Subject: Reception robot for town halls, libraries and clinics

We buy by tender for a group of cities. Their front desks answer the same questions all day. We want a wheeled reception robot that drives up to visitors, talks, answers on a touch screen and leads them to the right counter. The screen is its face, on a head that turns and tilts. Its two arms only gesture.

The framework takes 1,500 robots a year, at no more than €2,500 each, delivered. Bidders must show evidence for every point below.

The robot works indoors on dry floors. It may measure 500 x 500 mm in plan and 1.15 m in height in any pose, and weigh 25 kg. It must turn round between barriers 600 mm apart, drive at 0.6 m/s, climb ramps of 1 in 20, cross dips 8 mm deep and stop short of stairs. On a board sloping 10 degrees it must not tip, whichever way it faces.

A charge must last 5 hours, and be renewed overnight on the docks that we already own. Their two contacts lie on the centre line, 44 and 60 mm above the floor, and give 14.6 V and 4 A. The robot's contacts must be its rearmost part. Two coded 38 kHz infrared beams mark the dock.

The screen needs at least 9 inches, and the face must turn 40 degrees to each side and 20 degrees up.

Children will pull at the arms and head, which must give way undamaged. An arm's tip may push with 10 N at most. A hand's push of 30 N must not press one body panel in behind the next. We need a latching stop between 0.6 and 1.7 m high that ends all motion but leaves the screen on.

Our caretakers do repairs with hand tools. A battery change may take 15 minutes, and any body panel must come off with the head in place. Spares must be available for eight years.

## Design

## What the brief turns into

I design for 20 kg, which leaves 5 kg of the allowance.

- Ramp of 1 in 20: 20 × 9.81 × 0.05 = 9.8 N, or 0.29 N m at each of two 120 mm wheels.
- Energy: 5 h at an average allowance of 45 W is 225 Wh.
- Tilt: I allow 1.8 kg for the head, with its centre of mass up to 100 mm from the axis. That is 1.8 × 9.81 × 0.1 = 1.8 N m.
- Arm: 0.3 kg at 80 mm, held level, needs 0.24 N m.
- Tipping: support must reach far out in every direction, and the mass must lie low.

## Choices weighed

| Question | Taken | Rejected, and why |
|---|---|---|
| Wheels | Two drive wheels amidships, a castor in front and one behind | Axle in front, one castor behind: needs no suspension, but in a 600 mm aisle the castor can stand only 268 mm behind the axle. The nearest tipping edge is then 88 mm from the centre of mass instead of 98 mm, and the tail swings 300 mm into the queue |
| Uneven floor | Body on rubber pads, springs only push the wheels down | Body on springs: 1 mm of difference across the 328 mm track moves a screen 888 mm up by 2.7 mm |
| Head drives | Worm gear motors | The arms' servos: straight on the axis, 1 N m is below the 1.8 N m needed, and they hold only under current |
| Arms | Servo, own bearings, slip clutch | Arm straight on the servo: a child's pull goes into its gears |
| Obstacles | Ultrasonic and infrared range sensors | Scanning laser: the price aim rules it out |

## A base that keeps its grip

The wheels stand 328 mm apart, the castor swivels 190 mm ahead of the axle and 137 mm behind it. With the castors at their worst, the nearest tipping edge is 98 mm from the middle of the axle. The 10 degree board then allows a centre of mass 555 mm high. Battery, wheel motors and chassis all lie below 220 mm.

Four supports on a rigid body would leave the drive wheels hanging in a dip. Each wheel therefore sits on a swing link, 100 mm behind its pivot. A rubber pad over the axle carries the body. A spring of 6.5 N/mm, 30 mm ahead of the pivot and compressed by 14 mm, presses the wheel down with 6.5 × 14 × 30 / 100 = 27 N. At full droop, 9.6 mm, about 22 N remains.

The gear motors give 1.5 N m rated and 2.7 N m peak, against 0.29 N m on the ramp. At 110 rpm the robot does π × 0.12 × 110 / 60 = 0.69 m/s. Two 608 bearings carry each wheel, so the gearbox gives only torque.

A castor that hits a sill could bend the 2.5 mm chassis. Both castors therefore screw into one aluminium bar, 20 mm wide and 40 mm deep, which is about 70 times as stiff in bending as the full width of the sheet.

## Arms and head that give way

Each servo turns an 8 mm shaft in two 608 bearings. A disc spring presses the arm against a friction washer, and the arm should slip at 0.65 N m. At the tip, 188 mm out, that is 3.5 N. The servo is rated at 0.4 N m here, against 0.24 N m needed. After a slip, the servo sweeps the arm against two lugs on the shoulder trim to find zero again.

Pan and tilt have equal drives: a 0.5 N m worm motor, an 18-tooth pinion with the same kind of clutch, and a 72-tooth gear. This gives 0.5 × 4 = 2 N m, or about 1.8 N m after losses, and 30 / 4 = 7.5 rpm, or 45 degrees/s. The clutch slips at about 2.4 N m at the axis. The worm holds the head without power.

The head pans on a hollow sleeve in two 6804 bearings, and tilts on an 8 mm shaft in two flanged 608 bearings. A spherical bowl under the head moves in a round collar, with a shield inside that shuts the bowl's slot against fingers.

## Shells on a frame

Four 20 mm aluminium posts join chassis and shoulder plate. The front shell hangs on a rail across the front posts, close to neck and shoulders, where its seams must meet. Its lower fixings are slotted.

Against the 30 N push, long edges are backed: eight tabs of the bezel reach inside the hood, two of the back panel reach inside the skirt, and ribs of the tub stand behind the hem.

## Materials and processes at 1,500 a year

| Pieces | Material | Process and what it asks |
|---|---|---|
| Body, head and arm shells, tub | ABS, mostly 2.5 to 3 mm | Injection moulding: draft, cored bosses, screw wells along the pull |
| Wheel hubs, pinions | PA6 | Injection moulding |
| Tyres | Natural rubber | Cured onto the hubs |
| Pan and tilt gears | Acetal | Injection moulding, 3 mm webs |
| Chassis, links, hangers, shelf, yoke, brackets, baffle | Galvanised steel DX51D, 2 and 2.5 mm | Laser and bend, no press tools |
| Face plate, head brackets | Aluminium 5052-H32, 2 mm | Laser and bend; light, since they tilt |
| Posts, chest rail | Aluminium 6063-T6 | Posts extruded; all sawn and drilled |
| Keel, bearing housings, pan sleeve, tilt hubs | Aluminium 6061-T6 | Keel sawn, the others turned |
| Axles, shafts, pins, clutch hubs | Stainless steel 303 | Turned; wheel axle and tilt shaft ground |
| Charging contacts | Phosphor bronze, 0.6 mm | Cut, bent, nickel-plated |

The volume pays for moulds, and thermoforming could not make the bosses and wells. The price aim keeps the frame in cut sheet, bar and one extruded profile. It also makes one bearing housing serve both wheels and both shoulders.

## Bought parts and cables

I buy motors, servos, bearings, castors, sensors, the 10.1 inch touch display, the Android board and a 12.8 V, 24 Ah lithium iron phosphate pack. The stop cuts the drive supply and shorts the wheel motors, but leaves the logic supply on.

Base cables pass grommets in the chassis and climb the posts to the board shelf. Five cables run through the pan sleeve. They fill a circle of 10.9 mm in its 13 mm bore, and three of them go on past the tilt axis in a slack bow.

## Assembly and service

Wheel drives, castors, posts and tub go onto the chassis first. Shelf, shoulder plate, head, speaker and arm drives follow, then battery, shells and arms. The shells and the neck collar part at the side seams, so they come off past the head. For a battery change, back panel and skirt come off with four screws each, then the strap with two nuts. The pack is lifted over the strap's rear stud and slides out backward.

## Check against the brief

- **Talking and leading:** not shown. Screen, speakers and microphones are in, but how the robot finds a counter without a scanning laser has to be worked out and tested.
- **Plan size:** met, about 420 x 450 mm in any pose, against 500 x 500 mm.
- **Height:** met, about 1.00 m level and 1.04 m with the head tilted up, against 1.15 m.
- **Mass:** 20 kg estimated, to be weighed.
- **600 mm aisle:** met, about 480 mm with arms down and under 550 mm with arms forward.
- **Speed and ramp:** met on motor ratings, with 0.69 m/s against 0.6 and 1.5 N m against 0.29. Shorted motors slow the robot on a ramp but do not hold it there.
- **Dips of 8 mm:** to be tested. The drive wheels follow with 9.6 mm of travel, but the 35 mm castors may catch on a sharp edge. A square one of 8 mm asks for a push of 1.5 times the castor's load; if the wheels can't give that, the castors must grow.
- **Stairs:** to be tested. The estimated stop takes 92 mm on level floor. With the wheels on their springs in a dip it takes 127 mm, and about 160 mm at full droop. The floor eyes therefore sit 50 and 60 mm up, and see the floor about 200 mm past the castors and 240 mm ahead of the wheels. From 40 mm up and aimed 25 degrees down, they would see only 110 mm behind the rear castor. They now look 18 to 36 degrees down; how well they read at that slant is to be tested. The nose eye sees only 160 mm, no more than the longest stop, so it must be aimed flatter.
- **10 degree board:** to be tested once the centre of mass is worked out, and missed when a hand pushes. A diagonal push of 20 × 9.81 × 98 / 850 = 23 N at 850 mm height still lifts a wheel. A hand pushes with 30 N, so castors in pairs, front and rear, must move the tipping edge out to well over 30 × 850 / (20 × 9.81) = 130 mm. The rear pair must also stand further back, since 137 mm less 12 mm of castor trail gives only 125 mm, and the tub must grow to cover it. Its place beside the charging block, whose contacts must stay rearmost, has to be worked out.
- **5 hours:** to be tested. An 18 Ah pack would hold 230 Wh, only 2 percent more than needed, which ageing would use up. The 24 Ah pack holds 12.8 × 24 = 307 Wh, and 246 Wh after losing a fifth. That leaves 21 Wh, or 4 W, for the wheel brakes; if they draw more, the pack must grow again.
- **Overnight charge:** met, 24 / 4 = 6 h with the robot asleep.
- **Dock:** met. The contacts lie at 44 and 60 mm, about 19 mm behind the rest of the body, and two receivers read the beams.
- **Screen and face:** met for size, 10.1 inches against 9, and to each side, 45 degrees against 40. The joint allows 27 degrees up against 20, but that the drive reaches them isn't shown. The tilt drive has no margin if the head's centre of mass really lies 100 mm out; it then needs a stronger motor. Lifting is to be tested.
- **Giving way, 10 N:** 3.5 N estimated, or (0.65 + 0.24) / 0.188 = 4.7 N with the arm's weight behind it; clutch friction to be tested. The need is missed for other pulls: arms and head give way only about their driven axes and between their stops, so a hard sideways pull still loads shafts and shells. Shafts, arm hubs, yoke and stops must be made strong enough to take a child's pull there undamaged; how hard that pull is has to be measured.
- **30 N push on panels:** to be tested. Above the skirt's screws, the front shell's side edges run 160 mm without a tab; how far they bend has to be worked out.
- **Stop:** met on level floor for height and screen, 650 mm high, though only on the back. Missed on a ramp, where the robot can still creep; a raised arm will probably sink too, since its servo holds only under current. The arms need a balance spring or a brake, to be tested. Each wheel motor needs a spring-applied brake that holds well over 0.29 N m at the wheel; its current adds to the 45 W. Only 4 mm lie between motor and keel, so shorter motors must make room for it.
- **Hand tools, battery in 15 minutes:** to be tested. Panels and drives are screwed. The display and the base's sensors are glued to their shells, so as spares they come with the shell: the bezel comes off with four screws once the head shells are off, the tub with six screws from below and two plugs.
- **Panels with the head on:** met, since shells and collar part at the side seams. The neck's own cables have no connector there, so changing the neck is slow.
- **Dry floors:** met with shielded bearings and no seals; wet cleaning is excluded.
- **Spares:** standard bearings, screws and motor sizes help; supply to be agreed.
- **€2,500:** not costed, which must be done before a bid. Shared drives and housings, simple range sensors and a frame without press tools serve it.

## A robot that can still tip and roll away

The model that follows still lacks the paired castors, the wheel brakes, the hold for raised arms and the stronger arm and head mounts. All four hold up its release, the first two because people could be hurt.

design.py (build123d, millimetres) builds the pieces and their assembly, and ends with product, the parts list, where each made piece names the folder of its shop programs. Its other words: bodies: what moves as one, the first standing still; joins: how the copies of a body hold; joints: a tree, each at 0 in the pose drawn; stops: copies that meet at the end of a range; couples: gears, screws, belts and cables; rolls: how it runs on the floor; springs: their two ends; cables: drawn only; order: each copy with the way it comes from, and how far; show: about six seconds of the product at work; along: threaded on before the wire is fixed; yearly: how many are made in a year; spec: the ratings, loads, sizes and flows of such a product; drives: what moves each axis; tools: tool points with their payload. Part 1 of 4:

FILE: design.py
"""Reception robot: two sprung drive wheels, two paddle arms, and a screen head that pans and tilts.

The origin lies on the floor under the wheel axle, in the plane of the side seams. The robot faces -y; its left is +x.
"""
import math
from functools import cache

from build123d import *


# ---------------------------------------------------------------- axes
WHEEL_D, WHEEL_W, WHEEL_X = 120, 30, 164
AXLE_Z = WHEEL_D / 2
SHOULDER_Z = 618
NECK_Y, TILT_Z = 12, 850
PAN_POSE = 4
PAN_RANGE, TILT_DOWN, TILT_UP, ARM_RANGE = 45, 3, 27, 60
PAN_OVER, TILT_OVER, ARM_OVER = 3, 1.5, 2  # from the range to the hard stops
DROOP = 5.5  # the wheel links swing down so far from their pads, 9.6 mm at the wheel

# ---------------------------------------------------------------- skin
WALL, SEAM, DRAFT = 3, 0.4, 1.5
ROOT_R = 1.5  # the round in an inside corner between walls
GATE_W, POCKET_DEEP = 6, 0.4  # a close seam's face has a pocket where the piece opposite has its gate
TAB, TAB_LAP, TAB_PLAY, TAB_LEAD = (5, 1.2), 6, 0.3, 1.5  # a tab backs a wall across a seam: height and thickness, reach past the seam, play, lead-in
FRAME_SEAM, HEM_GAP = 0.8, 1.2  # from the hanging shells to the panels that the frame carries, and to the tub
CROWN = 0.5  # the top falls away from the side seams, as draft
# Body: height, half width, reach to the front, reach to the rear, fullness in front, fullness behind (0 is an ellipse)
TORSO = [
    (80, 207, 236, 190, 0.02, 0.03), (110, 207, 236, 190, 0.02, 0.03), (150, 203, 231, 185, 0.02, 0.03), (195, 191, 220, 165, 0.03, 0.04),
    (242, 174, 207, 141, 0.04, 0.04), (290, 159, 195, 127, 0.05, 0.04), (345, 153, 187, 132, 0.05, 0.04), (410, 155, 186, 143, 0.05, 0.05),
    (470, 160, 190, 151, 0.05, 0.05), (540, 164, 193, 159, 0.07, 0.06), (600, 164, 191, 164, 0.14, 0.07), (645, 164, 177, 167, 0.23, 0.09),
    (678, 164, 158, 167, 0.29, 0.11), (702, 168, 140, 165, 0.29, 0.12), (722, 164, 120, 161, 0.25, 0.14), (736, 152, 101, 152, 0.21, 0.16),
    (747, 132, 80, 141, 0.17, 0.18), (756, 106, 60, 130, 0.13, 0.19), (762, 74, 42, 110, 0.09, 0.16), (765, 40, 22, 50, 0.05, 0.1),
]
RIM_Z = 92
# Base tub: height, set-in from the body's outline at the rim
TUB = [(28, 42), (29, 31), (33, 20), (41, 11), (52, 5), (66, 2), (98, 0.6)]
# Head: y, half width, top, bottom, height of the widest line, fullness above, fullness below
HEAD = [
    (-110, 142, 1002, 771, 889, 0.33, 0.28), (-62, 140, 998, 774, 889, 0.33, 0.28), (-15, 138, 993, 777, 890, 0.34, 0.26), (25, 136, 987, 782, 890, 0.34, 0.24),
    (63, 133, 976, 793, 890, 0.32, 0.21), (92, 128, 964, 806, 890, 0.26, 0.19), (116, 116, 949, 823, 890, 0.18, 0.16), (134, 90, 934, 845, 890, 0.12, 0.12),
    (144, 54, 917, 865, 890, 0.06, 0.06), (148, 12, 897, 884, 890, 0, 0),
]

# ---------------------------------------------------------------- body shells
FRONT, REAR = -1, 1
# Each black piece of the chest is a tapered plug: the point that its edge runs toward, and the left half of its outline
CHEST_V = ((0, -20, 560), ((0, -187, 435), (30, -185, 443), (55, -180, 465), (79, -171, 496), (101, -158, 534), (118, -145, 572), (132, -132, 610), (142, -118, 648),
                           (148, -103, 678), (152, -87, 700), (154, -65, 716), (154, -38, 728), (152, 0, 734), (147, 40, 740), (100, 90, 760), (0, 110, 775)))
CHEST_INSET = ((0, -20, 660), ((0, -190, 604), (40, -186, 608), (74, -176, 621), (100, -160, 645), (116, -140, 675), (125, -116, 705), (128, -85, 728), (128, -50, 742),
                               (127, 0, 749), (122, 40, 756), (80, 80, 775), (0, 95, 785)))
BUTTON = ((0, -75, 672), ((0, -170, 658), (18, -167, 662), (31, -160, 673), (36, -149, 688), (31, -138, 702), (18, -129, 712), (0, -126, 716)))
# Screws that draw a plug into its seat: x, z, and the y of the lug
V_LUGS = ((37, 456, -169), (100, 546, -143), (136, 652, -104))
INSET_LUGS = ((60, 621, -165), (117, 700, -107))
BUTTON_LUGS = ((30, 688, -135),)
LUG_R, LUG_POCKET_R, LUG_FLOOR, LUG_DRAFT = 5.7, 4.2, 2.5, 4  # the mould's halves shut on each other along each cup's side
# The black flank round each shoulder, and the rear seams, in side view (y, z)
FLANK = ((12, 706), (0, 705), (-25, 700), (-54, 685), (-73, 666), (-85, 640), (-89, 613), (-84, 587), (-73, 567), (-40, 533), (0, 497), (12, 486))
BACK_V = ((0, 497), (75, 424), (150, 334))
BAND_TOP, BAND_BOTTOM, BAND_FALL = 734, 705, 3.2
BAND_RIB = (15, 1.5)  # depth and thickness of the rib inside the band
SKIRT_TAB_Z = 480  # the back panel backs the skirt's upper corners
NECK_HOLE = (70, 46, 72)  # half width, reach to the front and to the rear
GATE_X, GATE_RELIEF = 74.5, (9, 2)  # under the plinth, each piece's seam face is relieved where the other has its gate
BEAD_Z, BEAD_H, BEAD_OUT = 102, 3, 3
CLIP_W, CLIP_H, CLIP_Z, CLIP_PEG_Y, CLIP_PEG_D = 31, 10, 96.5, 9, 3.5
CLIP_WINDOW = (10, 2.5)  # above the clip, on each side of the seam
RIM_RISE = 3.2  # over 300 mm from the seam
# Screw wells in the rear pieces: x, z, the y of the seat, the way to the wall, and the y where the mouth opens
SKIRT_WELLS = ((194, 150, 0, 0, 33), (144, 338, 0, 0, 31))
BAND_WELLS = ((155, 718, 0, 20, 39),)
COVER_WELLS = ((112, 744, 0, 65, 73),)
BACK_WELLS = ((149, 504, 30, 0, 51), (141, 615, 30, 0, 80))
WELL_R, WELL_WALL, WELL_FLOOR = 3.2, 1.7, 2.5
BOSS_R, PILOT_D, PASS_D, WEB, SEAM_BOSS = 3, 2.4, 3.4, 1.6, 9
WAKE_Z, WAKE_D = 588, 10
# The front shell hangs on the frame by ribbed bosses: x, z, y. The pair at the chest sets its height, the others lie in slots
FRAME_BOSSES = HEM_BOSS, SHELF_BOSS, CHEST_BOSS = (140, 116, -148), (126, 362, -85), (126, 560, -110)
FRAME_BOSS_R, FRAME_PILOT_D, FRAME_PASS_D, FRAME_RIB, FRAME_WEB = 3.7, 2.8, 3.9, 12, 20
SPRUE_AT, SPRUE_TAB_R, SPRUE_D = (0, -181.5, 446), 12, 9.5  # the front shell is filled from its middle, through a tab behind the root of the V
# Flat seats in the back: x, y, z, radius, flare. The stop button's head stands clear of the skin, where a palm strikes it
STOP_SEAT, MAIN_SEAT, JACK_SEAT = (76, 140, 650, 19, 15), (0, 134, 236, 12, 2), (0, 183, 140, 7.5, 2)
SWITCH_D, SWITCH_FLAT, JACK_D = 16, 0.9, 8
TOUCH_D, TOUCH_PAD = 30, 0.5  # the button's electrode, and how far its flat seat stands inside the wall
VOICE_Z, VOICE_PITCH, VOICE_D = 500, 9, 4  # holes in front of the bass speaker
TRIM_CUP_R, TRIM_CUP_DEEP, TRIM_SEAT, TRIM_TIP_Z = 23, 9.5, 154, 500

# ---------------------------------------------------------------- base
CHASSIS_Z, PLATE, CHASSIS_IN = 88, 2.5, 18  # underside, thickness, set-in from the rim
DECK = CHASSIS_Z + PLATE
WHEEL_GAP = (121, 184, 62)  # opening in the tub: from x, to x, half length
TUB_POSTS = ((55, -150), (146, -82), (118, 75))
FINGERS, FINGER_TOP, FINGER_PLAY = ((FRONT, (10, 24, 49, 74)), (REAR, (10, 30, 52))), 100, 0.5  # ribs of the tub that back the shells' hem: angles from the seam
HEM_W, HEM_STUDS = 20, (-134, -122)
LOOM_HOLES, LOOM_GROMMET = ((80, 98), (-80, 98)), (20, 17, 23, 21, 3.5)  # hole, bore, flange, barb, slit
CASTOR_Y, CASTOR_POSE = (-190, 137), 90
CASTOR_D, CASTOR_W, CASTOR_H, CASTOR_TRAIL, CASTOR_GAP_R = 35, 13, 48, 12, 32
KEEL_W, KEEL_END, KEEL_SCREWS, KEEL_THREAD = 20, 12, (-122, 98), 21  # the bar that carries both castors
SONAR_Z, SONAR_D, SONAR_PITCH, SONAR_ANGLES = 78, 16, 26, (59, 90, 121)
EYE_D, EYE_PITCH = 5, 13
FLANK_EYE, DOCK_EYE, NOSE_EYE_Z = (32, 80), (70, 78), 50  # angle from the seam and height
# Cliff eyes: side, angle from the seam, height, degrees below level. They see the floor 200 mm past each castor (the nose eye 160)
# and 240 mm ahead of each wheel; from full speed the robot stops in 92 mm, and in up to 160 mm when its wheels hang in a dip
CLIFF_EYES = ((FRONT, 79, 60, 21), (FRONT, 54, 50, 36), (REAR, 62, 60, 18))
BLOCK_W, BLOCK_Y, BLOCK_Z, BLOCK_WALL, BLOCK_DRAFT = 68, (160, 211), 35, 2.5, 0.6
BLOCK_NOSE, BLOCK_CHIN = ((188, 88), (208.7, 84), (209, 68), (215, 68)), ((192, BLOCK_Z), (215, 39.5))  # its upper and lower edge in side view
BLOCK_WINDOW_DRAFT = 3  # of the tub's opening round the block, along which the mould's halves shut on each other
BLOCK_SCREWS = ((19, 176), (-19, 176))
BLOCK_SPRUE, SPRUE_CLEAR = (0, BLOCK_SCREWS[0][1]), 8  # a hole in the chassis takes the vestige of the block's sprue
STRIP_Z, STRIP_W, STRIP_T, STRIP_SCREW_Y = (60, 44), 5, 0.6, 168
BATTERY, BATTERY_Y = (98, 151, 120), -12.5
STRAP_W, STRAP_T, STRAP_GAP, FOAM = 50, 1.5, 4, (40, 100, 6)
STRAP_STUDS = [(0, BATTERY_Y + way * (BATTERY[1] / 2 + 14)) for way in (FRONT, REAR)]
CLINCH_HOLE = {3: 4.2, 4: 5.4}  # for self-clinching nuts; a self-clinching stud takes a hole of its thread's size

# ---------------------------------------------------------------- wheel drives
LINK_X, LINK_HALF, LINK_TOP, PIVOT_Y = 102.5, 24.5, 84, -100
LINK_NOSE, LINK_TAIL, EAR = 38, 22, 15  # web ahead of the pivot and behind the axle; half width of the pivot's ears
BUSH, BUSH_PLAY = (8, 10, 5.5, 15, 1), 0.2  # bore, outside, length, flange, its thickness
HANGER_HALF = LINK_HALF + BUSH[4] + BUSH_PLAY + PLATE
HANGER_STUDS = (-13, 13)
# The body stands on a rubber pad over each axle, so it neither rocks nor sways. The spring, 6.5 N/mm and 90 N, only makes the wheel
# follow a dip in the floor, with 27 to 21 N; both together are too weak to lift the body off its pads
SPRING_Y, SPRING_D, SPRING_WIRE, SPRING_FITTED, SPRING_FREE, SPRING_COILS = PIVOT_Y - 30, 15, 1.8, 31, 45, 7
PAD_Y, PAD_H = 0, CHASSIS_Z - LINK_TOP
PIVOT_PIN = ((12, 2), (7.95, 2 * HANGER_HALF + 0.1), (6, 0.8), (7.95, 2))  # turned pieces are rows of (diameter, length)
MOTOR_X = LINK_X + LINK_HALF - PLATE
BOLT_CIRCLE, MOTOR_BOSS = 28, 22
B608, B6804 = (8, 22, 7), (20, 32, 7)
SEAT_608, SEAT_6804 = 21.99, 31.99  # M7
HOUSING, HOUSING_BORE, SET_SCREW_AT = ((36, 40),), ((SEAT_608, 30), (19, 3), (SEAT_608, 7)), 11
HOUSING_PINS = 29  # the circle of the dowels in one end, and of the trim's screws in the other
DOWEL, DOWEL_IN, DOWEL_TIGHT, DOWEL_FREE = (3, 6), 4, 2.99, 3.02  # ISO 2338 m6: pressed into a housing, and a slip fit in the sheet
DOWEL_SLOT = (5, 3.2)  # the second dowel of a pair stands in a slot that points at the first, and only clocks the housing
AXLE, AXLE_SOCKET, AXLE_SQUARE = ((16, 21.5), (12, 1), (8.005, 28.5)), 18.5, 6  # k5 in its bearings
SLIP_8, SLIP_20, FLAT, SHAFT_FLAT = 7.99, 19.99, 0.7, 11  # g6: these shafts are pushed into their bearings by hand
HUB_R, HUB_BOSS, HUB_RIBS = 49, 12, 8
TREAD_GROOVES, TREAD_PITCH = 5, 4.5

# ---------------------------------------------------------------- frame
POST, POST_L, POST_X, POST_Y = 20, 590, 60, (-95, 70)
POSTS = [(hand * POST_X, y) for y in POST_Y for hand in (1, -1)]
TOP_Z = DECK + POST_L
POST_WALL, POST_SPINE, POST_THREAD = 1.5, 7, 10
SHEET, SHELF_Z, SHELF_SCREW_Z, LOOM_CLIP_Z = 2, 380, 362, 300
BAFFLE_Z, BAFFLE_SCREW_Z = (438, 622), (455, 545)
RAIL, RAIL_HOLE = (2 * CHEST_BOSS[0] + 12, POST_Y[0] - POST / 2 - CHEST_BOSS[2], 20), 4.2  # length, thickness, height; a close hole for M4
BOARD, BOARD_AT, BOARD_EDGE, STANDOFF_H = (92, 132), (50, -13), 5, 8  # the power board lies on the right, the motion board on the left
AUDIO_BOARD, AUDIO_Z = (64, 44), 592
WOOFER, WOOFER_PITCH, WOOFER_HOLE = 78, 63, 73.2
BOX_W, BOX_DEEP, BOX_WALL, BOX_EARS = 89, 70, 2.5, ((25, 52), (25, -52))
BOX_LEAD, BOX_GROMMET = 25, (5, 3, 8, 8)
P_CLIP = (10, 10, 1.2, 13, 18)  # bundle, width, thickness; from the bundle to the screw and to the end

# ---------------------------------------------------------------- shoulders
BRACKET_X, BRACKET_HALF, BRACKET_Z, BRACKET_TIP, BRACKET_SCREWS = 112, 30, (495, 672), 154, ((12, 660), (-12, 660))
SERVO_EARS, SERVO_SPACER = [(x, y) for x in (14.65, -34.85) for y in (5, -5)], 15  # standard 40 x 20 servo
# Each arm and each head drive has a slip clutch that gives at about 0.65 N m: a shim, a disc spring of 240 N, and a plate screwed home on the pilot
PILOT, SHIM, DISC_SPRING, DISC_FITTED, CLUTCH_PLATE = 10, (10, 16, 1), (10.2, 20, 0.5, 1.15), 0.75, (4.3, 25, 1.5)  # DIN 988; DIN 2093 C: bore, outside, thickness, free height
CLUTCH_T, ARM_PAD, ARM_PAD_R = 1, 4.5, 22  # the friction washer; the arm's wall round its shaft
ARM_SHAFT, ARM_FLAT = ((SLIP_8, 32.5), (12, 3), (SLIP_8, 13)), 8
ARM_HUB, ARM_SOCKET, ARM_SET_AT = ((18, 4), (28, 10), (PILOT - 0.05, CLUTCH_T + ARM_PAD + SHIM[2] + DISC_FITTED)), 13.5, 10
# A lug on the arm runs between two on the trim. The servo sweeps it against both, which slips the clutch back to its zero
ARM_LUG_R, ARM_LUG_AT, ARM_LUG_X, TRIM_LUG_X = 5.2, 50, 166, 171
TRIM_LUG_ANGLE = ARM_RANGE + ARM_OVER + 2 * math.degrees(math.asin((ARM_LUG_R + 0.05) / ARM_LUG_AT))
KEY_HOLE, DRIVER_HOLE = 6, 8  # in the bracket's flanges, for the coupler's set screw and for the screw at the chest
# Arm: radius at the shoulder and at the tip, the tip's centre ahead of and below the axis; inner face, rim and outer face
ARM_R, TIP_R, TIP_AHEAD, TIP_BELOW, ARM_IN, ARM_RIM, ARM_OUT, ARM_WALL = 74, 46, 28, 139, 172, 183, 201, 2.5
ARM_DOME = (54, 42, 2)  # the low boss on the cover: radius at its foot and top, height
TIP_LINE = ((-74, -56), (10, -166))  # where the black tip begins, from the shoulder's axis
COVER_GATE, TIP_GATE = (0, ARM_R), (-TIP_AHEAD, -TIP_BELOW - TIP_R)  # on the rim
COVER_SCREWS, TIP_SCREWS = ((0, 48), (-42, -30), (24, -62)), ((-50, -120), (-32, -160))

# ---------------------------------------------------------------- neck
PLINTH, PLINTH_RISE = (82, -99, 84, 26), 3.5  # half width, front, rear, corner radius
COLLAR_R, COLLAR_LIP, BOWL_R, BOWL_GAP = 52, 1.5, 93, 1.2
COLLAR_TOP = TILT_Z - math.sqrt((BOWL_R + BOWL_GAP) ** 2 - (COLLAR_R - COLLAR_LIP) ** 2)
COLLAR_BED, COLLAR_PEG_R, COLLAR_PEG_Z = 0.1, 2, 757  # the film of cement; the pegs that stand in the neck's hole
SHIELD, SHIELD_WALL, SHIELD_GAP, SHIELD_SCREWS = (120, 38), 2, 0.8, (18, -18)  # shuts the bowl's slot from inside
PAN_HOUSING, PAN_BORE, PAN_CIRCLE = ((48, 62),), ((SEAT_6804, 7), (28, 48), (SEAT_6804, 7)), 40
PAN_FOOT = TOP_Z + PLATE
PAN_TOP = PAN_FOOT + PAN_HOUSING[0][1]
MODULE, PINION_TEETH, GEAR_TEETH, TOOTH_W, BACKLASH = 1, 18, 72, 8, 0.2
GEAR_CENTRES = MODULE * (PINION_TEETH + GEAR_TEETH) / 2
PINION_BOSS, PINION_HUB_AT, PINION_SOCKET, PINION_SET_AT = 1, 3, 11.5, 2.5
PINION_W = TOOTH_W + 2 * PINION_BOSS
PINION_HUB = ((15, 5), (PILOT - 0.05, PINION_W + SHIM[2] + DISC_FITTED))
PINION_AT = PINION_HUB_AT + PINION_HUB[0][1]  # from the motor's face
GEAR_END = PINION_AT + PINION_BOSS + TOOTH_W
PAN_GEAR_Z, GEAR_HUB_R, PAN_STOP_R, HOME_R, HOME_GAP = PAN_FOOT - GEAR_END, 13.5, 29, 29, 1
SLEEVE, SLEEVE_BORE, SLEEVE_FLAT = ((SLIP_20, 3), (19, 1.3), (SLIP_20, PAN_TOP - PAN_GEAR_Z), (23.5, 38), (44, 7)), 13, 1.5  # groove for a DIN 471 circlip
SLEEVE_Z, YOKE_Z, YOKE_CIRCLE = PAN_GEAR_Z - 4.3, PAN_TOP + 45, 34
YOKE_HALF, YOKE_W = 40.5, 44
WORM_HOLES = [(x, y) for x in (8, -25) for y in (9, -9)]  # 46 x 32 worm gear motor
WORM_SEAT = 10.02  # reamed for its boss, which sets the gears' centres
TILT_HUB, HUB_CIRCLE = ((12, 8), (30, 14)), 22
CHEEK_X = YOKE_HALF + 1.5 + 22
TILT_SHAFT = ((SLIP_8, 2 * CHEEK_X - 1),)
POT_EARS = 16

# ---------------------------------------------------------------- head
HEAD_WALL = 2.5
FACE_Y, FACE_R, BEZEL_EDGE = -115, 1100, 8
BEZEL = (139.5, 1000.5, 772, 889, 0.33, 0.28)  # as a row of HEAD
BROW = ((-98, 1006), (-80, 974), (-67, 934), (-62, 889), (-67, 842), (-81, 802), (-101, 764))  # seam behind the bezel, in side view
HOOD_TABS_Z = (777, 805, 860, 920)  # the bezel backs the hood's front edge
JAW = ((-76, 760), (-55, 792), (-27, 837), (-9, 863), (11, 890), (34, 908), (62, 916), (105, 920), (170, 924))  # seam between hood and head shells
JAW_LEAN = 0.015
JOINT_Z, HOOD_LINE_Y, SHELL_LINE_Y, SCORE = 890, (-70, 16), (86, 112), (1, 0.5)  # the joint line of the head; width and depth of a scored line
NAPE_LINE = ((128, 876), (102, 864), (76, 838), (60, 816), (52, 798))
NAPE_PORT = ((112, 820), (121, 829), 1)  # a shallow notch across the nape: its ends in side view, and its depth
SCREEN, SCREEN_Z, PANEL, GLASS_Y = (218, 137), 888, (229, 149, 5.5), -97
PANEL_RIBS, PANEL_PLAY = (70, 870), 0.25  # x of the ribs above and below the panel, z of those beside it
CAMERA_Z, CAMERA_STRIP, STRIP_FLOOR = 980, (94, 17, 1.5), -111.5
PEEP_Z, PEEP = 797, (22, 8)
FACE_HOLES = ((0, CAMERA_Z, 10.2), (32, CAMERA_Z, 2.5), (-32, CAMERA_Z, 2.5), (5, PEEP_Z, 4.2), (-5, PEEP_Z, 4.2))  # lens, microphones, light sensor: x, z, diameter
GRILLE_AT, GRILLE_R, GRILLE_PITCH, GRILLE_SLOTS, GRILLE_SLOT, GRILLE_SWEEP = (58, 866), 46, 4.6, 7, 2.2, 55
GRILLE_LEAF = ((99, 912), (90, 898), (76, 880), (60, 868), (47, 862), (37, 860))  # the outline under the slots
TWEETER_AT, TWEETER_D, TWEETER_X = (42, 890), 28, 128
FACE_PLATE_Y = GLASS_Y + PANEL[2] + 0.5  # clear of the display, which is taped to the bezel
BEZEL_SCREWS = ((121, 832), (121, 908))
HOOD_SCREW = (77, 938, 98)  # x, z, y
CHEEK_STUDS = ((77, 845), (77, 905))
SHELL_GATES = {hand: (HEAD[-1][0], HEAD[-1][4] + hand * (GATE_W / 2 + 1)) for hand in (1, -1)}  # y and z, one above the other at the back of the head
SHELL_WELLS = ((-28, 802, 98), (98, 838, 76))  # y, z, and the x where the mouth opens
MAIN_BOARD, MAIN_BOARD_Z = (110, 80), 900

PAD_BACK, PAD_SLOPE, ANTENNA_Y = STRIP_FLOOR + 2, 50, -30

# ---------------------------------------------------------------- boards and bought units
PCB, PCB_HOLE = 1.6, 3.2
# The middle of each socket, from the middle of its board
POWER_PLUGS = {"battery": (-38, 32), "dock": (-39, 14), "jack": (-39, -1), "drives": (36, 28), "stop": (30, 49), "main": (12, 49), "audio": (38, 8), "head": (20, -59), "link": (40, -40)}
MOTION_PLUGS = {"supply": (-20, 20), "left wheel": (40, 43.5), "right wheel": (40, 18), "sensors": (40, -19), "pan": (-22, -60), "tilt": (-2, -60), "angle": (15, -60), "home": (28, -60),
                "left arm": (-40, 26), "right arm": (-40, 13), "serial": (40, -34), "touch": (-40, -18), "wake": (40, -48), "link": (-40, -40)}
AUDIO_PLUGS = {"supply": (-25, 0), "speaker": (25, 0), "line": (0, 17)}
DRIVE_MOTOR = (36, 39.5, 57, 14)  # diameter; lengths of gearbox, motor and encoder
WORM_BOX, WORM_END, WORM_CAN = (46, 32, 25), 14.5, (24.4, 31, 10)  # the can's diameter and length, and its encoder's length
SERVO, SERVO_AXIS, SERVO_UP, SPLINE = (40.4, 20, 36.7), 10.1, 10, (5.9, 3.8)
SERVO_X = BRACKET_X - SERVO_SPACER - 2.5
COUPLER, COUPLER_BORE, COUPLER_X = ((16, 29.5), (12, 1)), ((SPLINE[0], 3.4), (3.2, 2.1), (8, 25)), SERVO_X + SERVO_UP + 2
SONAR_BACK, EYE_BACK, WAKE_BACK, SOCKET_H, HOME_SENSOR = 12.6, 7.5, 9, 6, 25
RECEIVER_BOARD = (22, 14)  # of each dock receiver

# ================================================================ sculpted bodies
def faired(rows, step, sized):
    """Rows at even steps along a smooth curve through the given ones; the first `sized` columns are lengths."""
    spans = [math.hypot(b[0] - a[0], max(abs(v - u) for u, v in zip(a[1:sized], b[1:sized]))) for a, b in zip(rows, rows[1:])]
    rates = [[(v - u) / h for u, v in zip(a, b)] for a, b, h in zip(rows, rows[1:], spans)]
    slopes = [rates[0], *([2 * p * q / (p + q) if p * q > 0 else 0 for p, q in zip(a, b)] for a, b in zip(rates, rates[1:])), rates[-1]]
    count, out = round(sum(spans) / step), []
    for i in range(count + 1):
        s, k = i * sum(spans) / count, 0
        while k < len(spans) - 1 and s > spans[k]:
            s, k = s - spans[k], k + 1
        t, h = s / spans[k], spans[k]
        out.append([(1 + 2 * t) * (1 - t) ** 2 * a + t * (1 - t) ** 2 * h * p + t * t * (3 - 2 * t) * b + t * t * (t - 1) * h * q for a, b, p, q in zip(rows[k], rows[k + 1], slopes[k], slopes[k + 1])])
    return [out[0], *([(u + 2 * v + w) / 4 for u, v, w in zip(*three)] for three in zip(out, out[1:], out[2:])), out[-1]]


def oval(angle, full):
    """A point on an oval of radius 1; full = 0 is a circle, 0.35 nearly a square."""
    c, s = math.cos(math.radians(angle)), math.sin(math.radians(angle))
    return c * (1 + full * s * s), s * (1 + full * c * c)


def sunk(net, inset, closed, axis):
    """A net of points moved inward square to its surface. The first and last ring stay flat across the axis."""
    out, mid, n = [], len(net) // 2, len(net[0])
    hand = math.copysign(1, (net[mid][1] - net[mid][0]).cross(net[mid + 1][0] - net[mid][0]).dot(net[mid][0] - sum(net[mid], Vector()) / n))
    for i, ring in enumerate(net):
        before, after, normals = net[max(i - 1, 0)], net[min(i + 1, len(net) - 1)], []
        for j in range(n):
            a, b = ((j - 1) % n, (j + 1) % n) if closed else (max(j - 1, 0), min(j + 1, n - 1))
            normals.append((ring[b] - ring[a]).cross(after[j] - before[j]).normalized() * hand)
        if i in (0, len(net) - 1):
            mean = sum(v.dot(axis) for v in normals) / n
            normals = [v + axis * (mean - v.dot(axis)) for v in normals]
        out.append([p - v * inset for p, v in zip(ring, normals)])
    return out


def ring_wire(points, closed=True):
    """A smooth wire through the points; an open run is shut by a straight line."""
    if closed:
        return Wire([Edge.make_spline(points, periodic=True, parameters=list(range(len(points) + 1)))])
    return Wire([Edge.make_spline(points, parameters=list(range(len(points)))), Edge.make_line(points[-1], points[0])])


def torso_point(row, angle, side):
    """On the front (side -1) or rear (side 1) half of a section, which leans in from the seam by the draft."""
    z, half, front, rear, full_front, full_rear = row
    c, s = oval(angle, full_front if side < 0 else full_rear)
    y = s * (front if side < 0 else rear)
    fall = CROWN * (1 - math.exp(-y / 30)) * min(1, max(0, z - BAND_BOTTOM) / 30, max(0, TORSO[-1][0] - z - 0.01))
    return Vector(half * c - math.tan(math.radians(DRAFT)) * y * c**3, side * y, z - fall)


@cache
def torso(side, inset=0.0):
    """The front or rear half of the body, set in by inset. It runs a little past the seam."""
    net = [[torso_point(row, angle, side) for angle in range(-10, 191, 10)] for row in faired(TORSO, 17, 4)]
    return Solid.make_loft([ring_wire(ring, False) for ring in sunk(net, inset, False, Vector(0, 0, 1))])


def head_point(row, angle):
    y, half, top, bottom, mid, full_top, full_bottom = row
    up = (1 + math.sin(math.radians(angle))) / 2
    c, s = oval(angle, full_top * up + full_bottom * (1 - up))
    return Vector(half * c, y, mid + s * ((top - mid) * up + (mid - bottom) * (1 - up)))


@cache
def skull(inset=0.0):
    """The head behind the bezel."""
    net = [[head_point(row, angle) for angle in range(-90, 270, 10)] for row in faired(HEAD, 16, 4)]
    return Solid.make_loft([ring_wire(ring) for ring in sunk(net, inset, True, Vector(0, 1, 0))])


def lofted(*wires, ruled=True):
    return Solid.make_loft(list(wires), ruled)


def box(x0, x1, y0, y1, z0, z1):
    return Solid.make_box(abs(x1 - x0), abs(y1 - y0), abs(z1 - z0), Plane((min(x0, x1), min(y0, y1), min(z0, z1))))


def gate_pocket(x, y, z):
    """Takes the vestige of a gate. It lies across a wall's edge that looks along x."""
    half = GATE_W / 2 + 1
    return box(x - POCKET_DEEP, x + POCKET_DEEP, y - half, y + half, z - half, z + half)


def pin(at, way, radius, length, draft=0.0, toward=None):
    """A round body from a point along a direction, which widens by the draft."""
    plane = Plane(origin=at, x_dir=toward, z_dir=way)
    return Solid.make_cone(radius, radius + length * math.tan(math.radians(draft)), length, plane) if draft else Solid.make_cylinder(radius, length, plane)


def rib(at, way, toward, reach, thick, length, draft=0.5):
    """A drafted plate that stands on the line from a point along `way`, and reaches sideways."""
    plane, grow = Plane(at, toward, way), length * math.tan(math.radians(draft))
    return lofted(*[Wire.make_polygon([plane.from_local_coords((u, v * (thick / 2 + g), h)) for u, v in ((-g, -1), (reach + g, -1), (reach + g, 1), (-g, 1))]) for h, g in ((0, 0), (length, grow))])


def on_wall(body, start, way):
    """The point where a line from inside leaves a body, and the normal there."""
    return max(body.find_intersection_points(Axis(start, way)), key=lambda hit: hit[0].dot(Vector(way)))


def seam_tabs(room, places, side, length):
    """Ribs on a wall, left and right of each (y, z) on its seam, and their ends, which reach on into the room of the piece opposite."""
    (high, thick), tabs = TAB, []
    for y, z in places:
        at, normal = on_wall(room, (0, y, z), (1, 0, 0))
        plane, sections = Plane(at - Vector(0, side * TAB_LAP, 0), (normal.X, 0, normal.Z), (0, side, 0)), []
        for along, out in ((0, -TAB_LEAD), (TAB_LAP - 1, TAB_LEAD), (length, TAB_LEAD)):
            grow = along * math.tan(math.radians(0.5))
            sections.append(Wire.make_polygon([plane.from_local_coords((u, v * (thick / 2 + grow), along)) for u, v in ((-high - grow, -1), (out, -1), (out, 1), (-high - grow, 1))]))
        tabs.append(lofted(*sections))
    tabs += [tab.mirror(Plane.YZ) for tab in tabs]
    return tabs, [tab & room for tab in tabs]


def on_skin(rows, step, point):
    """A plane on a sculpted body's centre line, between the two rows about a place."""
    a, b = next((a, b) for a, b in zip(rows, rows[1:]) if b[0] >= step)
    along = point(b) - point(a)
    return Plane(point(a) + along * ((step - a[0]) / (b[0] - a[0])), (1, 0, 0), Vector(1, 0, 0).cross(along))


def on_chest(z):
    return on_skin(faired(TORSO, 17, 4), z, lambda row: torso_point(row, 90, FRONT))


def both(places):
    """Places on the left, and their mirror images on the right."""
    return [(hand * p[0], *p[1:]) for hand in (1, -1) for p in places]


def side_view(curve, corners, half=300):
    """All that lies behind an outline in side view: a smooth run of (y, z) points, shut by straight lines through the corners."""
    run, shut = [Vector(-half, *p) for p in curve], [Vector(-half, *p) for p in (curve[-1], *corners, curve[0])]
    edges = [Edge.make_spline(run) if len(run) > 2 else Edge.make_line(*run), *(Edge.make_line(a, b) for a, b in zip(shut, shut[1:]))]
    return Solid.extrude(Face(Wire(edges)), (2 * half, 0, 0))


def spread(points, about, by):
    """Points moved away from a centre."""
    return [tuple(c + (v - c) * (1 + by / math.dist(p, about)) for v, c in zip(p, about)) for p in points]


@cache
def plug(shape, grow=0.0):
    """The tapered room that a piece of the chest takes up."""
    apex, half = Vector(shape[0]), shape[1]
    loop = [Vector(p) - apex for p in (*half, *[(-x, y, z) for x, y, z in half[-2:0:-1]])]
    axis = (loop[0].normalized() + loop[len(half) - 1].normalized()).normalized()
    loop = [v + (v - axis * v.dot(axis)).normalized().cross(v.normalized()).cross(-v.normalized()) * grow for v in loop]
    far = apex + axis * 3 * max(v.length for v in loop)
    rim = Edge.make_spline([apex + v * 1.6 for v in loop], periodic=True)
    return lofted(Vertex(apex), Wire([rim.trim(k / len(loop), (k + 1) / len(loop)) for k in range(len(loop))]), Vertex(far))


# ================================================================ body shells
def half_space(side, gap=0.0):
    """One side of the seam, above the rim. The rim rises a little away from the seam, as draft."""
    return side_view(((side * gap, RIM_Z), (side * 300, RIM_Z + RIM_RISE)), ((side * 300, 900), (side * gap, 900)))


def flank(grow=0.0):
    return side_view(spread(FLANK, (0, SHOULDER_Z), grow), ())


def above(height, lift=0.0):
    """All behind the seam that lies above one of the band's edges."""
    fall = math.tan(math.radians(BAND_FALL))
    return side_view(((-50, height + lift + 50 * fall), (300, height + lift - 300 * fall)), ((300, 950), (-50, 950)), 310)


def above_back_v(lift=0.0):
    (y0, z0), (y1, z1) = BACK_V[0], BACK_V[-1]
    return side_view([(y, z + lift) for y, z in ((y0 - 20, z0 + 18), *BACK_V)], ((320, z1), (320, 960), (y0 - 20, 960)), 320)


def neck_hole(side, grow=0.0):
    with BuildPart() as hole:
        with BuildSketch(Plane.XY.offset(BAND_TOP)):
            with Locations((0, -3 * side)):
                Ellipse(NECK_HOLE[0] + grow, NECK_HOLE[1 + (side > 0)] + 3 + grow)
            with Locations((-side * (GATE_X - 1), 0)):
                Rectangle(*(v + 2 * grow for v in GATE_RELIEF))
        extrude(amount=60)
    return hole.part


def bead(side):
    """The raised bead above the rim."""
    rings = [[torso_point((BEAD_Z + up, *(v + out for v in TORSO[0][1:4]), *TORSO[0][4:]), angle, side) for angle in range(-5, 186, 10)]
             for up, out in ((-BEAD_H, -1), (-BEAD_H / 4, BEAD_OUT), (BEAD_H / 4, BEAD_OUT), (BEAD_H, -1))]
    return lofted(*[ring_wire(ring, False) for ring in rings])


def clip_notches():
    """The bead stops short of the seam, where the clip sits."""
    return box(-250, 250, -CLIP_W / 2 - SEAM, CLIP_W / 2 + SEAM, 80, 120)


def clip_holes():
    return [((hand * (TORSO[0][1] + 1), -CLIP_PEG_Y, CLIP_Z), (-hand, 0, 0), CLIP_PEG_D) for hand in (1, -1)]


def clip_windows(side):
    wide, high = CLIP_WINDOW
    return [box(hand * 195, hand * 215, side * (CLIP_W / 2 - wide), side * CLIP_W / 2, CLIP_Z + CLIP_H / 2, CLIP_Z + CLIP_H / 2 + high) for hand in (1, -1)]


def bores(places, deep=7):
    """Holes in a wall, each given by its mouth, direction and diameter."""
    return [pin(at, way, d / 2, deep) for at, way, d in places]


def lug_cups(lugs, less=0.0):
    return [pin((x, y + LUG_FLOOR - 6 * less, z), (0, -1, 0), LUG_R - less / 2, 45, LUG_DRAFT) for x, z, y in both(lugs)]


def lug_pockets(lugs):
    return [pin((x, y, z), (0, -1, 0), LUG_POCKET_R, 45, 0.6).fuse(pin((x, y - 1, z), (0, 1, 0), PASS_D / 2, LUG_FLOOR + 1.5)) for x, z, y in both(lugs)]


def outward(x, turn):
    return Vector(math.copysign(math.cos(math.radians(turn)), x), 0, math.sin(math.radians(turn)))


def boss(at, way, reach, radius=BOSS_R, pilot=PILOT_D):
    """A boss for a tapping screw, cored down to the wall that it stands on."""
    return pin(at, way, radius, reach, 0.8).cut(pin(Vector(at) - Vector(way), way, pilot / 2, reach + 2, -0.7))


def frame_bosses():
    """Each has a rib above and below, and a web to the wall beside it."""
    bosses = []
    for x, z, y in both(FRAME_BOSSES):
        ways = ((outward(x, 90), FRAME_RIB), (outward(x, -90), FRAME_RIB), (outward(x, 0), FRAME_WEB))
        ribs = [rib(Vector(x, y - 1, z) + way * (FRAME_BOSS_R - 1), (0, -1, 0), way, reach, WEB, 36, 0.8) for way, reach in ways]
        bosses.append(boss((x, y, z), (0, -1, 0), 38, FRAME_BOSS_R, FRAME_PILOT_D).fuse(*ribs))
    return bosses


def plug_bosses(lugs):
    return [boss((x, y, z), (0, -1, 0), 40) for x, z, y in both(lugs)]


def with_bosses(shape, places):
    """The room of a piece of the chest, and of its bosses, which reach out from under its edge."""
    return plug(shape, -SEAM / 2).fuse(*[pin((x, y + 1, z), (0, -1, 0), BOSS_R + 0.3, 12) for x, z, y in both(places)])


def under_boss(x, z):
    """The room between a boss at the seam and the wall ahead of it. A lifter forms it, and leaves downward."""
    plane = Plane((x, -SEAM_BOSS, z), (0, -0.05, 1), (0, -1, -0.05))
    return Solid.make_box(26, 28, 110, plane.shift_origin(plane.from_local_coords((-8, -14))))


def seam_bosses(wells):
    """Short bosses beside the seam, each tied to the wall by a web."""
    bosses = []
    for x, z, y, turn, _ in both(wells):
        web = rib(Vector(x, y - 1, z) + outward(x, turn) * (PILOT_D / 2 + 1), (0, -1, 0), outward(x, turn), 18, 1.4 * WEB, SEAM_BOSS + 3, 0.8)
        bosses.append(boss((x, y, z), (0, -1, 0), SEAM_BOSS + 3).fuse(web).cut(under_boss(x, z)))
    return bosses


def seam_posts(wells):
    """Bosses beside the seam where no lifter has room: they run on to the wall."""
    return [pin((x, y, z), (0, -1, 0), BOSS_R - 0.3, 70, 0.6).fuse(rib((x, y - 1, z), (0, -1, 0), outward(x, turn), 18, WEB, 65, 0.6)).cut(pin((x, y + 1, z), (0, -1, 0), PILOT_D / 2, 16, -0.7))
            for x, z, y, turn, _ in both(wells)]


def well_tubes(wells):
    """They flare a little more with depth, as draft."""
    def tube(x, y, z, turn):
        return lofted(*[Wire.make_circle(WELL_R + WELL_WALL + grow, Plane((x, y + deep, z), outward(x, turn), (0, 1, 0))) for deep, grow in ((0, 0), (70, 0.9), (140, 2.2))], ruled=False)

    return [tube(x, y, z, turn).fuse(rib((x, y + 1, z), (0, 1, 0), outward(x, turn), 26, 1.5 * WEB, 130, 0.6)) for x, z, y, turn, _ in both(wells)]


def well(at, way, toward, mouth, less=0.0):
    """A well for a screw head. Where the skin over it would run out to a feather, its mouth is squared off."""
    at, way = Vector(at), Vector(way)
    width = 2 * (WELL_R + less + mouth * math.tan(math.radians(0.6))) + 0.3
    bore = pin(at + way * (WELL_FLOOR - less), way, WELL_R + less, 150, 0.6, toward)
    return bore.fuse(rib(at + way * (mouth - less), way, toward, 12, width, 80, 0.6), pin(at - way * 0.5, way, PASS_D / 2, WELL_FLOOR + 1))


def well_bores(wells, less=0.0):
    return [well((x, y, z), (0, 1, 0), outward(x, turn), mouth - y, less) for x, z, y, turn, mouth in both(wells)]


def under_plug(blank, hollow, shape):
    """What reaches from the edge of an opening under the plug in it."""
    lug = (blank & torso(FRONT, WALL / 2)).cut(hollow)
    near = pin(lug.center() + Vector(0, 25, 0), (0, -1, 0), 14, 60)
    return lug.cut((near & plug(shape, SEAM)).cut(torso(FRONT, WALL + 0.6)))


def lugs(places, shape):
    """Cups in which a plug's bosses stand."""
    cups = [under_plug(cup, pocket, shape) for cup, pocket in zip(lug_cups(places)[: len(places)], lug_pockets(places))]
    return [*cups, *(cup.mirror(Plane.YZ) for cup in cups)]


def sprue_tab(less=0.0):
    return pin(Vector(SPRUE_AT) - Vector(0, 6 * less, 0), (0, -1, 0), SPRUE_TAB_R - less / 2, 20, LUG_DRAFT)


def make_front_shell():
    boss_ends = [pin((x, y, z), (0, -1, 0), BOSS_R - 0.5, 3) for x, z, y, *_ in both(SKIRT_WELLS + BAND_WELLS)]
    with BuildPart() as shell:
        add(torso(FRONT))
        add(bead(FRONT).cut(clip_notches()))
        add(half_space(FRONT, SEAM).cut(flank(FRAME_SEAM)).fuse(*boss_ends), mode=Mode.INTERSECT)
        add(torso(FRONT, WALL).cut(*seam_bosses(SKIRT_WELLS), *seam_posts(BAND_WELLS), *frame_bosses()), mode=Mode.SUBTRACT)
        add(plug(CHEST_V, SEAM / 2), mode=Mode.SUBTRACT)
        add(lugs(V_LUGS, CHEST_V))
        add(under_plug(sprue_tab(), pin(Vector(SPRUE_AT) + Vector(0, 1, 0), (0, -1, 0), SPRUE_D / 2, 20), CHEST_V))
        add([*bores(clip_holes()), *clip_windows(FRONT)], mode=Mode.SUBTRACT)
    return shell.part


def make_chest_v(wake_hole=True):
    with BuildPart() as chest:
        add(torso(FRONT))
        add(torso(FRONT, WALL).cut(*plug_bosses(V_LUGS)), mode=Mode.SUBTRACT)
        if wake_hole:
            add(pin((0, -180, WAKE_Z), (0, -1, 0), WAKE_D / 2 + 0.05, 20), mode=Mode.SUBTRACT)
        add((with_bosses(CHEST_V, V_LUGS) & half_space(FRONT, SEAM)).cut(plug(CHEST_INSET, SEAM / 2)), mode=Mode.INTERSECT)
        add(lugs(INSET_LUGS, CHEST_INSET))
    return chest.part


def make_chest_inset():
    with BuildPart() as inset:
        add(torso(FRONT))
        add(with_bosses(CHEST_INSET, INSET_LUGS) & half_space(FRONT).cut(neck_hole(FRONT)), mode=Mode.INTERSECT)
        add(torso(FRONT, WALL).cut(*plug_bosses(INSET_LUGS), *seam_bosses(COVER_WELLS)), mode=Mode.SUBTRACT)
        add(plug(BUTTON, SEAM / 2), mode=Mode.SUBTRACT)
        add(lugs(BUTTON_LUGS, BUTTON))
    return inset.part


TOUCH_SEAT = on_chest(BUTTON_LUGS[0][1]).offset(-WALL - TOUCH_PAD)


def make_touch_button():
    """Its wall is flat inside, where the electrode is stuck on."""
    with BuildPart() as button:
        add(torso(FRONT))
        add(with_bosses(BUTTON, BUTTON_LUGS), mode=Mode.INTERSECT)
        add(torso(FRONT, WALL).cut(*plug_bosses(BUTTON_LUGS), pin(TOUCH_SEAT.origin, TOUCH_SEAT.z_dir, 2 * TOUCH_D, WALL)), mode=Mode.SUBTRACT)
    return button.part


def dish(seat, out=0.0):
    x, y, z, radius, flare = seat
    return pin((x, y - out, z), (0, 1, 0), radius + out * math.tan(math.radians(45 - flare / 2)), 40, flare)


def stop_dish(out=0.0):
    """The stop button's seat takes the blow of a palm, so its corner is round."""
    with BuildPart() as cup:
        add(dish(STOP_SEAT, out))
        fillet(cup.edges().group_by(Axis.Y)[0], ROOT_R + out)
    return cup.part


def panel_hole(seat, d, keyed=0.0):
    """Through a seat's floor; a flat keeps a switch from turning."""
    x, y, z, *_ = seat
    hole = pin((x, y - WALL - 0.5, z), (0, 1, 0), d / 2 + 0.1, WALL + 1)
    return hole.cut(box(x + d / 2 + 0.1 - keyed, x + d, y - 2 * WALL, y + WALL, z - d, z + d)) if keyed else hole


def rear_piece(zone, wells, dents=(), beaded=False):
    """A piece of the back: the skin within a zone, with its screw wells."""
    with BuildPart() as piece:
        add(torso(REAR))
        if beaded:
            add(bead(REAR).cut(clip_notches()))
        add(zone, mode=Mode.INTERSECT)
        add(torso(REAR, WALL).cut(*well_tubes(wells), *dents), mode=Mode.SUBTRACT)
        add(well_bores(wells), mode=Mode.SUBTRACT)
    return piece.part


def make_rear_skirt():
    with BuildPart() as skirt:
        add(rear_piece(half_space(REAR).cut(above_back_v(-FRAME_SEAM / 2)), SKIRT_WELLS, (dish(MAIN_SEAT, WALL), dish(JACK_SEAT, WALL)), True))
        add([dish(MAIN_SEAT), dish(JACK_SEAT), panel_hole(MAIN_SEAT, SWITCH_D), panel_hole(JACK_SEAT, JACK_D), *clip_windows(REAR)], mode=Mode.SUBTRACT)
    return skirt.part


def voice_holes():
    return [pin((i * VOICE_PITCH, 140, VOICE_Z + k * VOICE_PITCH), (0, 1, 0), VOICE_D / 2, 25, 1) for i in range(-3, 4) for k in range(-3, 4) if i * i + k * k <= 10]

def shoulder_notch(grow=0.0):
    return pin((-200, -3, SHOULDER_Z), (1, 0, 0), TRIM_CUP_R + 4 + grow, 400)


def skirt_tabs():
    """Tabs on the back panel's lower edge. Their drafted ends slide in past the skirt's edge."""
    y = on_wall(above_back_v(FRAME_SEAM / 2), (0, 100, SKIRT_TAB_Z), (0, -1, 0))[0].Y
    half = on_wall(torso(REAR, WALL + TAB_PLAY), (0, y, SKIRT_TAB_Z), (1, 0, 0))[0].X
    return seam_tabs(pin((0, y + 2, SKIRT_TAB_Z), (0, -1, 0), half, 2 * TAB_LAP, -1, (0, 0, 1)), [(y, SKIRT_TAB_Z)], REAR, 40)


def make_back_panel():
    tabs, tab_ends = skirt_tabs()
    zone = (half_space(REAR) & above_back_v(FRAME_SEAM / 2)).cut(above(BAND_BOTTOM, -FRAME_SEAM / 2), shoulder_notch())
    with BuildPart() as panel:
        add(rear_piece(zone.fuse(*tab_ends), BACK_WELLS, [stop_dish(WALL), *tabs]))
        fillet(panel.edges().filter_by(GeomType.BSPLINE).sort_by_distance(STOP_SEAT[:3])[0], ROOT_R)
        add([*voice_holes(), stop_dish(), panel_hole(STOP_SEAT, SWITCH_D, SWITCH_FLAT)], mode=Mode.SUBTRACT)
    return panel.part


def band_rib():
    """It runs level from one screw well to the other, and takes a push on the back."""
    (x, z, *_), (deep, thick) = BAND_WELLS[0], BAND_RIB
    root = thick + 2 * (deep + WALL) * math.tan(math.radians(0.6))
    feet = [on_wall(torso(REAR, WALL), ((x - WELL_WALL) * math.cos(math.radians(angle)), 0, z), (0, 1, 0))[0] for angle in range(0, 181, 15)]
    outline = ((-deep, -thick / 2), (WALL, -root / 2), (WALL, root / 2), (-deep, thick / 2))
    return lofted(*[Wire.make_polygon([foot + Vector(0, *p) for p in outline]) for foot in feet], ruled=False)


def make_rear_band():
    return rear_piece((half_space(REAR) & above(BAND_BOTTOM, FRAME_SEAM / 2)).cut(above(BAND_TOP, -SEAM / 2)), BAND_WELLS, [band_rib()])


def make_shoulder_cover():
    """Past its mouth each well runs out in a long groove, which has a little more draft."""
    with BuildPart() as cover:
        add(rear_piece((half_space(REAR) & above(BAND_TOP, SEAM / 2)).cut(neck_hole(REAR)), COVER_WELLS))
        for x, z, y, turn, mouth in both(COVER_WELLS):
            radius = WELL_R + (mouth - y - WELL_FLOOR) * math.tan(math.radians(0.6))
            add(pin((x, mouth, z), (0, 1, 0), radius, 60, 0.7, outward(x, turn)), mode=Mode.SUBTRACT)
    return cover.part


def make_seam_clip():
    """Cemented to the front shell, it laps over the seam and guides the skirt; z = 0 lies on the shells."""
    with BuildPart() as clip:
        with BuildSketch():
            RectangleRounded(CLIP_H, CLIP_W, 1.5)
        extrude(amount=BEAD_OUT, taper=3)
        with Locations((0, CLIP_PEG_Y, 0)):
            Cylinder(CLIP_PEG_D / 2 - 0.05, WALL, align=(Align.CENTER, Align.CENTER, Align.MAX))
        chamfer(clip.edges().group_by(Axis.Z)[0], 0.4)
    return clip.part


def trim_cup(wall=0.0):
    return pin((TRIM_SEAT + wall, 0, SHOULDER_Z), (1, 0, 0), TRIM_CUP_R - wall, TRIM_CUP_DEEP + 9 * bool(wall), 2)


def bolt_circle(d, count=4, start=45):
    return [(d / 2 * math.cos(math.radians(start + k * 360 / count)), d / 2 * math.sin(math.radians(start + k * 360 / count))) for k in range(count)]


def trim_lugs(wall=0.0):
    y, z = ARM_LUG_AT * math.cos(math.radians(TRIM_LUG_ANGLE)), ARM_LUG_AT * math.sin(math.radians(TRIM_LUG_ANGLE))
    return [pin((TRIM_LUG_X - wall, -y, SHOULDER_Z + way * z), (-1, 0, 0), ARM_LUG_R - wall, 14, 1) for way in (1, -1)]


@cache
def make_left_trim():
    """The black ring in front of the shoulder. Its cup is screwed to the end of the bearing housing, and clears the heads of that one's screws."""
    with BuildPart() as trim:
        add(torso(FRONT))
        add(flank() & box(100, 200, -200, -SEAM / 2, TRIM_TIP_Z, 800), mode=Mode.INTERSECT)
        add(trim_lugs())
        add(torso(FRONT, WALL), mode=Mode.SUBTRACT)
        add(trim_cup())
        add([trim_cup(LUG_FLOOR), *trim_lugs(LUG_FLOOR)], mode=Mode.SUBTRACT)
        with BuildSketch(Plane.YZ.offset(TRIM_SEAT)):
            with Locations((0, SHOULDER_Z)):
                Circle(8)
                with Locations(*bolt_circle(BOLT_CIRCLE)):
                    Circle(3)
                with Locations(*bolt_circle(HOUSING_PINS, 2, 90)):
                    Circle(PASS_D / 2)
        extrude(amount=WALL, mode=Mode.SUBTRACT)
    return trim.part


def other_hand(piece):
    with BuildPart() as mirrored:
        add(piece.mirror(Plane.YZ))
    return mirrored.part


def make_right_trim():
    return other_hand(make_left_trim())


# ================================================================ sheet and turned work
def fold(start, end, out, up, t):
    """A right-angle bend of inner radius t. It leaves the line on the sheet's inner face along `out`, and turns toward `up`."""
    centre, out, up = Vector(start) + Vector(up) * t, Vector(out), Vector(up)
    arcs = [Edge.make_three_point_arc(centre - up * r, centre + (out - up).normalized() * r, centre + out * r) for r in (t, 2 * t)]
    section = Wire([*arcs, *(Edge.make_line(arcs[0] @ k, arcs[1] @ k) for k in (0, 1))])
    return Solid.extrude(Face(section), Vector(end) - Vector(start))


def holes(places, d):
    """Round holes in the sketch at hand."""
    with Locations(*places):
        Circle(d / 2, mode=Mode.SUBTRACT)


def dowel_seats(first, second):
    """A reamed hole and a slot in the sketch at hand, for two dowels that lie side by side along its x."""
    holes([first], DOWEL_FREE)
    with Locations(second):
        SlotOverall(*DOWEL_SLOT, mode=Mode.SUBTRACT)


def length(steps):
    return sum(long for _, long in steps)


def stepped(steps, inside=False, edge=0.5):
    """The outline (r, z) of a row of diameters, with a lead-in on each corner that stands out. Grooves stay sharp."""
    points, z, way = [], 0, 1 if inside else -1
    for k, (d, long) in enumerate(steps):
        for end, other in ((0, k - 1), (1, k + 1)):
            beside = steps[other] if 0 <= other < len(steps) else None
            proud = long > 1.5 and (not beside or (beside[0] - d) * way > 2 * edge and beside[1] > 1.5)
            corner = [(d / 2 + way * edge, z + end * long), (d / 2, z + (long - edge if end else edge))] if proud else [(d / 2, z + end * long)]
            points += corner[::-1] if end else corner
        z += long
    return points


def turned(steps, bores=()):
    with BuildPart() as blank:
        with BuildSketch(Plane.XZ):
            inner = stepped(bores, True) if bores else [(0, 0), (0, length(steps))]
            Polygon(*stepped(steps), *inner[::-1], align=None)
        revolve(axis=Axis.Z)
    return blank.part


def drilled(at, way, d, depth, tap=0, tapped=0):
    """A blind hole with the drill's point, and its thread at the major diameter."""
    at, way = Vector(at), Vector(way)
    hole = pin(at, way, d / 2, depth).fuse(Solid.make_cone(d / 2, 0, 0.3 * d, Plane(at + way * depth, z_dir=way)))
    return hole.fuse(pin(at, way, tap / 2, tapped)) if tap else hole


def flat(d, z0, z1, deep=FLAT):
    return box(d / 2 - deep, d, -d, d, z0, z1)


def flats_round(count, d, z0, z1, deep):
    return [flat(d, z0, z1, deep).rotate(Axis.Z, k * 360 / count) for k in range(count)]


# ================================================================ base
def plan_ring(z, set_in):
    """The outline of the rim, set in."""
    row = (z, *(v - set_in for v in TORSO[0][1:4]), *TORSO[0][4:])
    return [torso_point(row, a, REAR) for a in range(90, 180, 10)] + [torso_point(row, a, FRONT) for a in range(180, 0, -10)] + [torso_point(row, a, REAR) for a in range(0, 90, 10)]


@cache
def tub(inset=0.0):
    return Solid.make_loft([ring_wire(ring) for ring in sunk([plan_ring(*row) for row in faired(TUB, 6, 2)], inset, True, Vector(0, 0, 1))])


def on_tub(angle, side, z, upright=False):
    """A plane that touches the tub from outside; its x runs level, or up the wall."""
    rows = faired(TUB, 6, 2)

    def point(a, h):
        (z0, d0), (z1, d1) = next(pair for pair in zip(rows, rows[1:]) if pair[1][0] >= h)
        return torso_point((h, *(v - d0 - (d1 - d0) * (h - z0) / (z1 - z0) for v in TORSO[0][1:4]), *TORSO[0][4:]), a, side)

    along, up = point(angle + 1, z) - point(angle - 1, z), point(angle, z + 1) - point(angle, z - 1)
    return Plane(point(angle, z), up if upright else along, along.cross(up) * side)


def aimed(angle, side, z, down):
    """On the tub, looking out and so many degrees down at the floor."""
    wall = on_tub(angle, side, z)
    level = Vector(wall.z_dir.X, wall.z_dir.Y).normalized()
    return Plane(wall.origin, wall.x_dir, level * math.cos(math.radians(down)) - Vector(0, 0, math.sin(math.radians(down))))


SONARS = [on_tub(angle, FRONT, SONAR_Z) for angle in SONAR_ANGLES]
RECEIVERS = [on_tub(angle, REAR, DOCK_EYE[1], True) for angle in (DOCK_EYE[0], 180 - DOCK_EYE[0])]
EYES = [on_tub(FLANK_EYE[0], FRONT, FLANK_EYE[1], True), on_tub(180 - FLANK_EYE[0], FRONT, FLANK_EYE[1], True), on_tub(90, FRONT, NOSE_EYE_Z), *RECEIVERS,
        *[aimed(a, side, z, down) for side, angle, z, down in CLIFF_EYES for a in (angle, 180 - angle)]]
RANGE_EYES = [plane for plane in EYES if plane not in RECEIVERS]
# Holes drilled in the tub: mouth, direction, diameter
TUB_HOLES = [(p.from_local_coords((k * pitch / 2, 0, 2)), -p.z_dir, d + 0.1) for planes, pitch, d in ((SONARS, SONAR_PITCH, SONAR_D), (EYES, EYE_PITCH, EYE_D)) for p in planes for k in (1, -1)]


def block_window():
    """The opening for the rear castor and the charging block."""
    with BuildPart() as opening:
        with BuildSketch(Plane.XY.offset(25)):
            with Locations((0, CASTOR_Y[1] - CASTOR_GAP_R + 60)):
                RectangleRounded(BLOCK_W + 11, 120, CASTOR_GAP_R)
        extrude(amount=80, taper=BLOCK_WINDOW_DRAFT)
    return opening.part


def tub_openings():
    """For the wheels, the castors and the charging block; they widen downward."""
    x0, x1, half = WHEEL_GAP
    with BuildPart() as openings:
        with BuildSketch(Plane.XY.offset(25)):
            with Locations(*both([((x0 + x1) / 2, 0)])):
                RectangleRounded(x1 - x0, 2 * half, 6)
            with Locations((0, CASTOR_Y[0])):
                Circle(CASTOR_GAP_R)
        extrude(amount=26, taper=1)
        add(block_window())
    return openings.part


def tub_wells(less=0.0):
    return [pin((x, y, CHASSIS_Z - LUG_FLOOR + less), (0, 0, -1), 4.2 + less, 62, 1).fuse(pin((x, y, CHASSIS_Z + 0.5), (0, 0, -1), 2.25, 4)) for x, y in both(TUB_POSTS)]


def above_rim():
    """The shells hang clear of the tub's rim."""
    z = RIM_Z - HEM_GAP
    return side_view(((-300, z + RIM_RISE), (0, z)), ((300, z + RIM_RISE), (300, 200), (-300, 200)))


def fingers(deep):
    """Ribs that rise from the tub's wall behind the hem, and take a kick to it."""
    row = (FINGER_TOP, *(v - WALL - FINGER_PLAY for v in TORSO[0][1:4]), *TORSO[0][4:])
    tips = [torso_point(row, a, side) for side, angles in FINGERS for angle in angles for a in (angle, 180 - angle)]
    return [rib(tip, (0, 0, -1), (-tip.X, -tip.Y, 0), 7, 1.2 * WEB, deep, 0.6) for tip in tips]
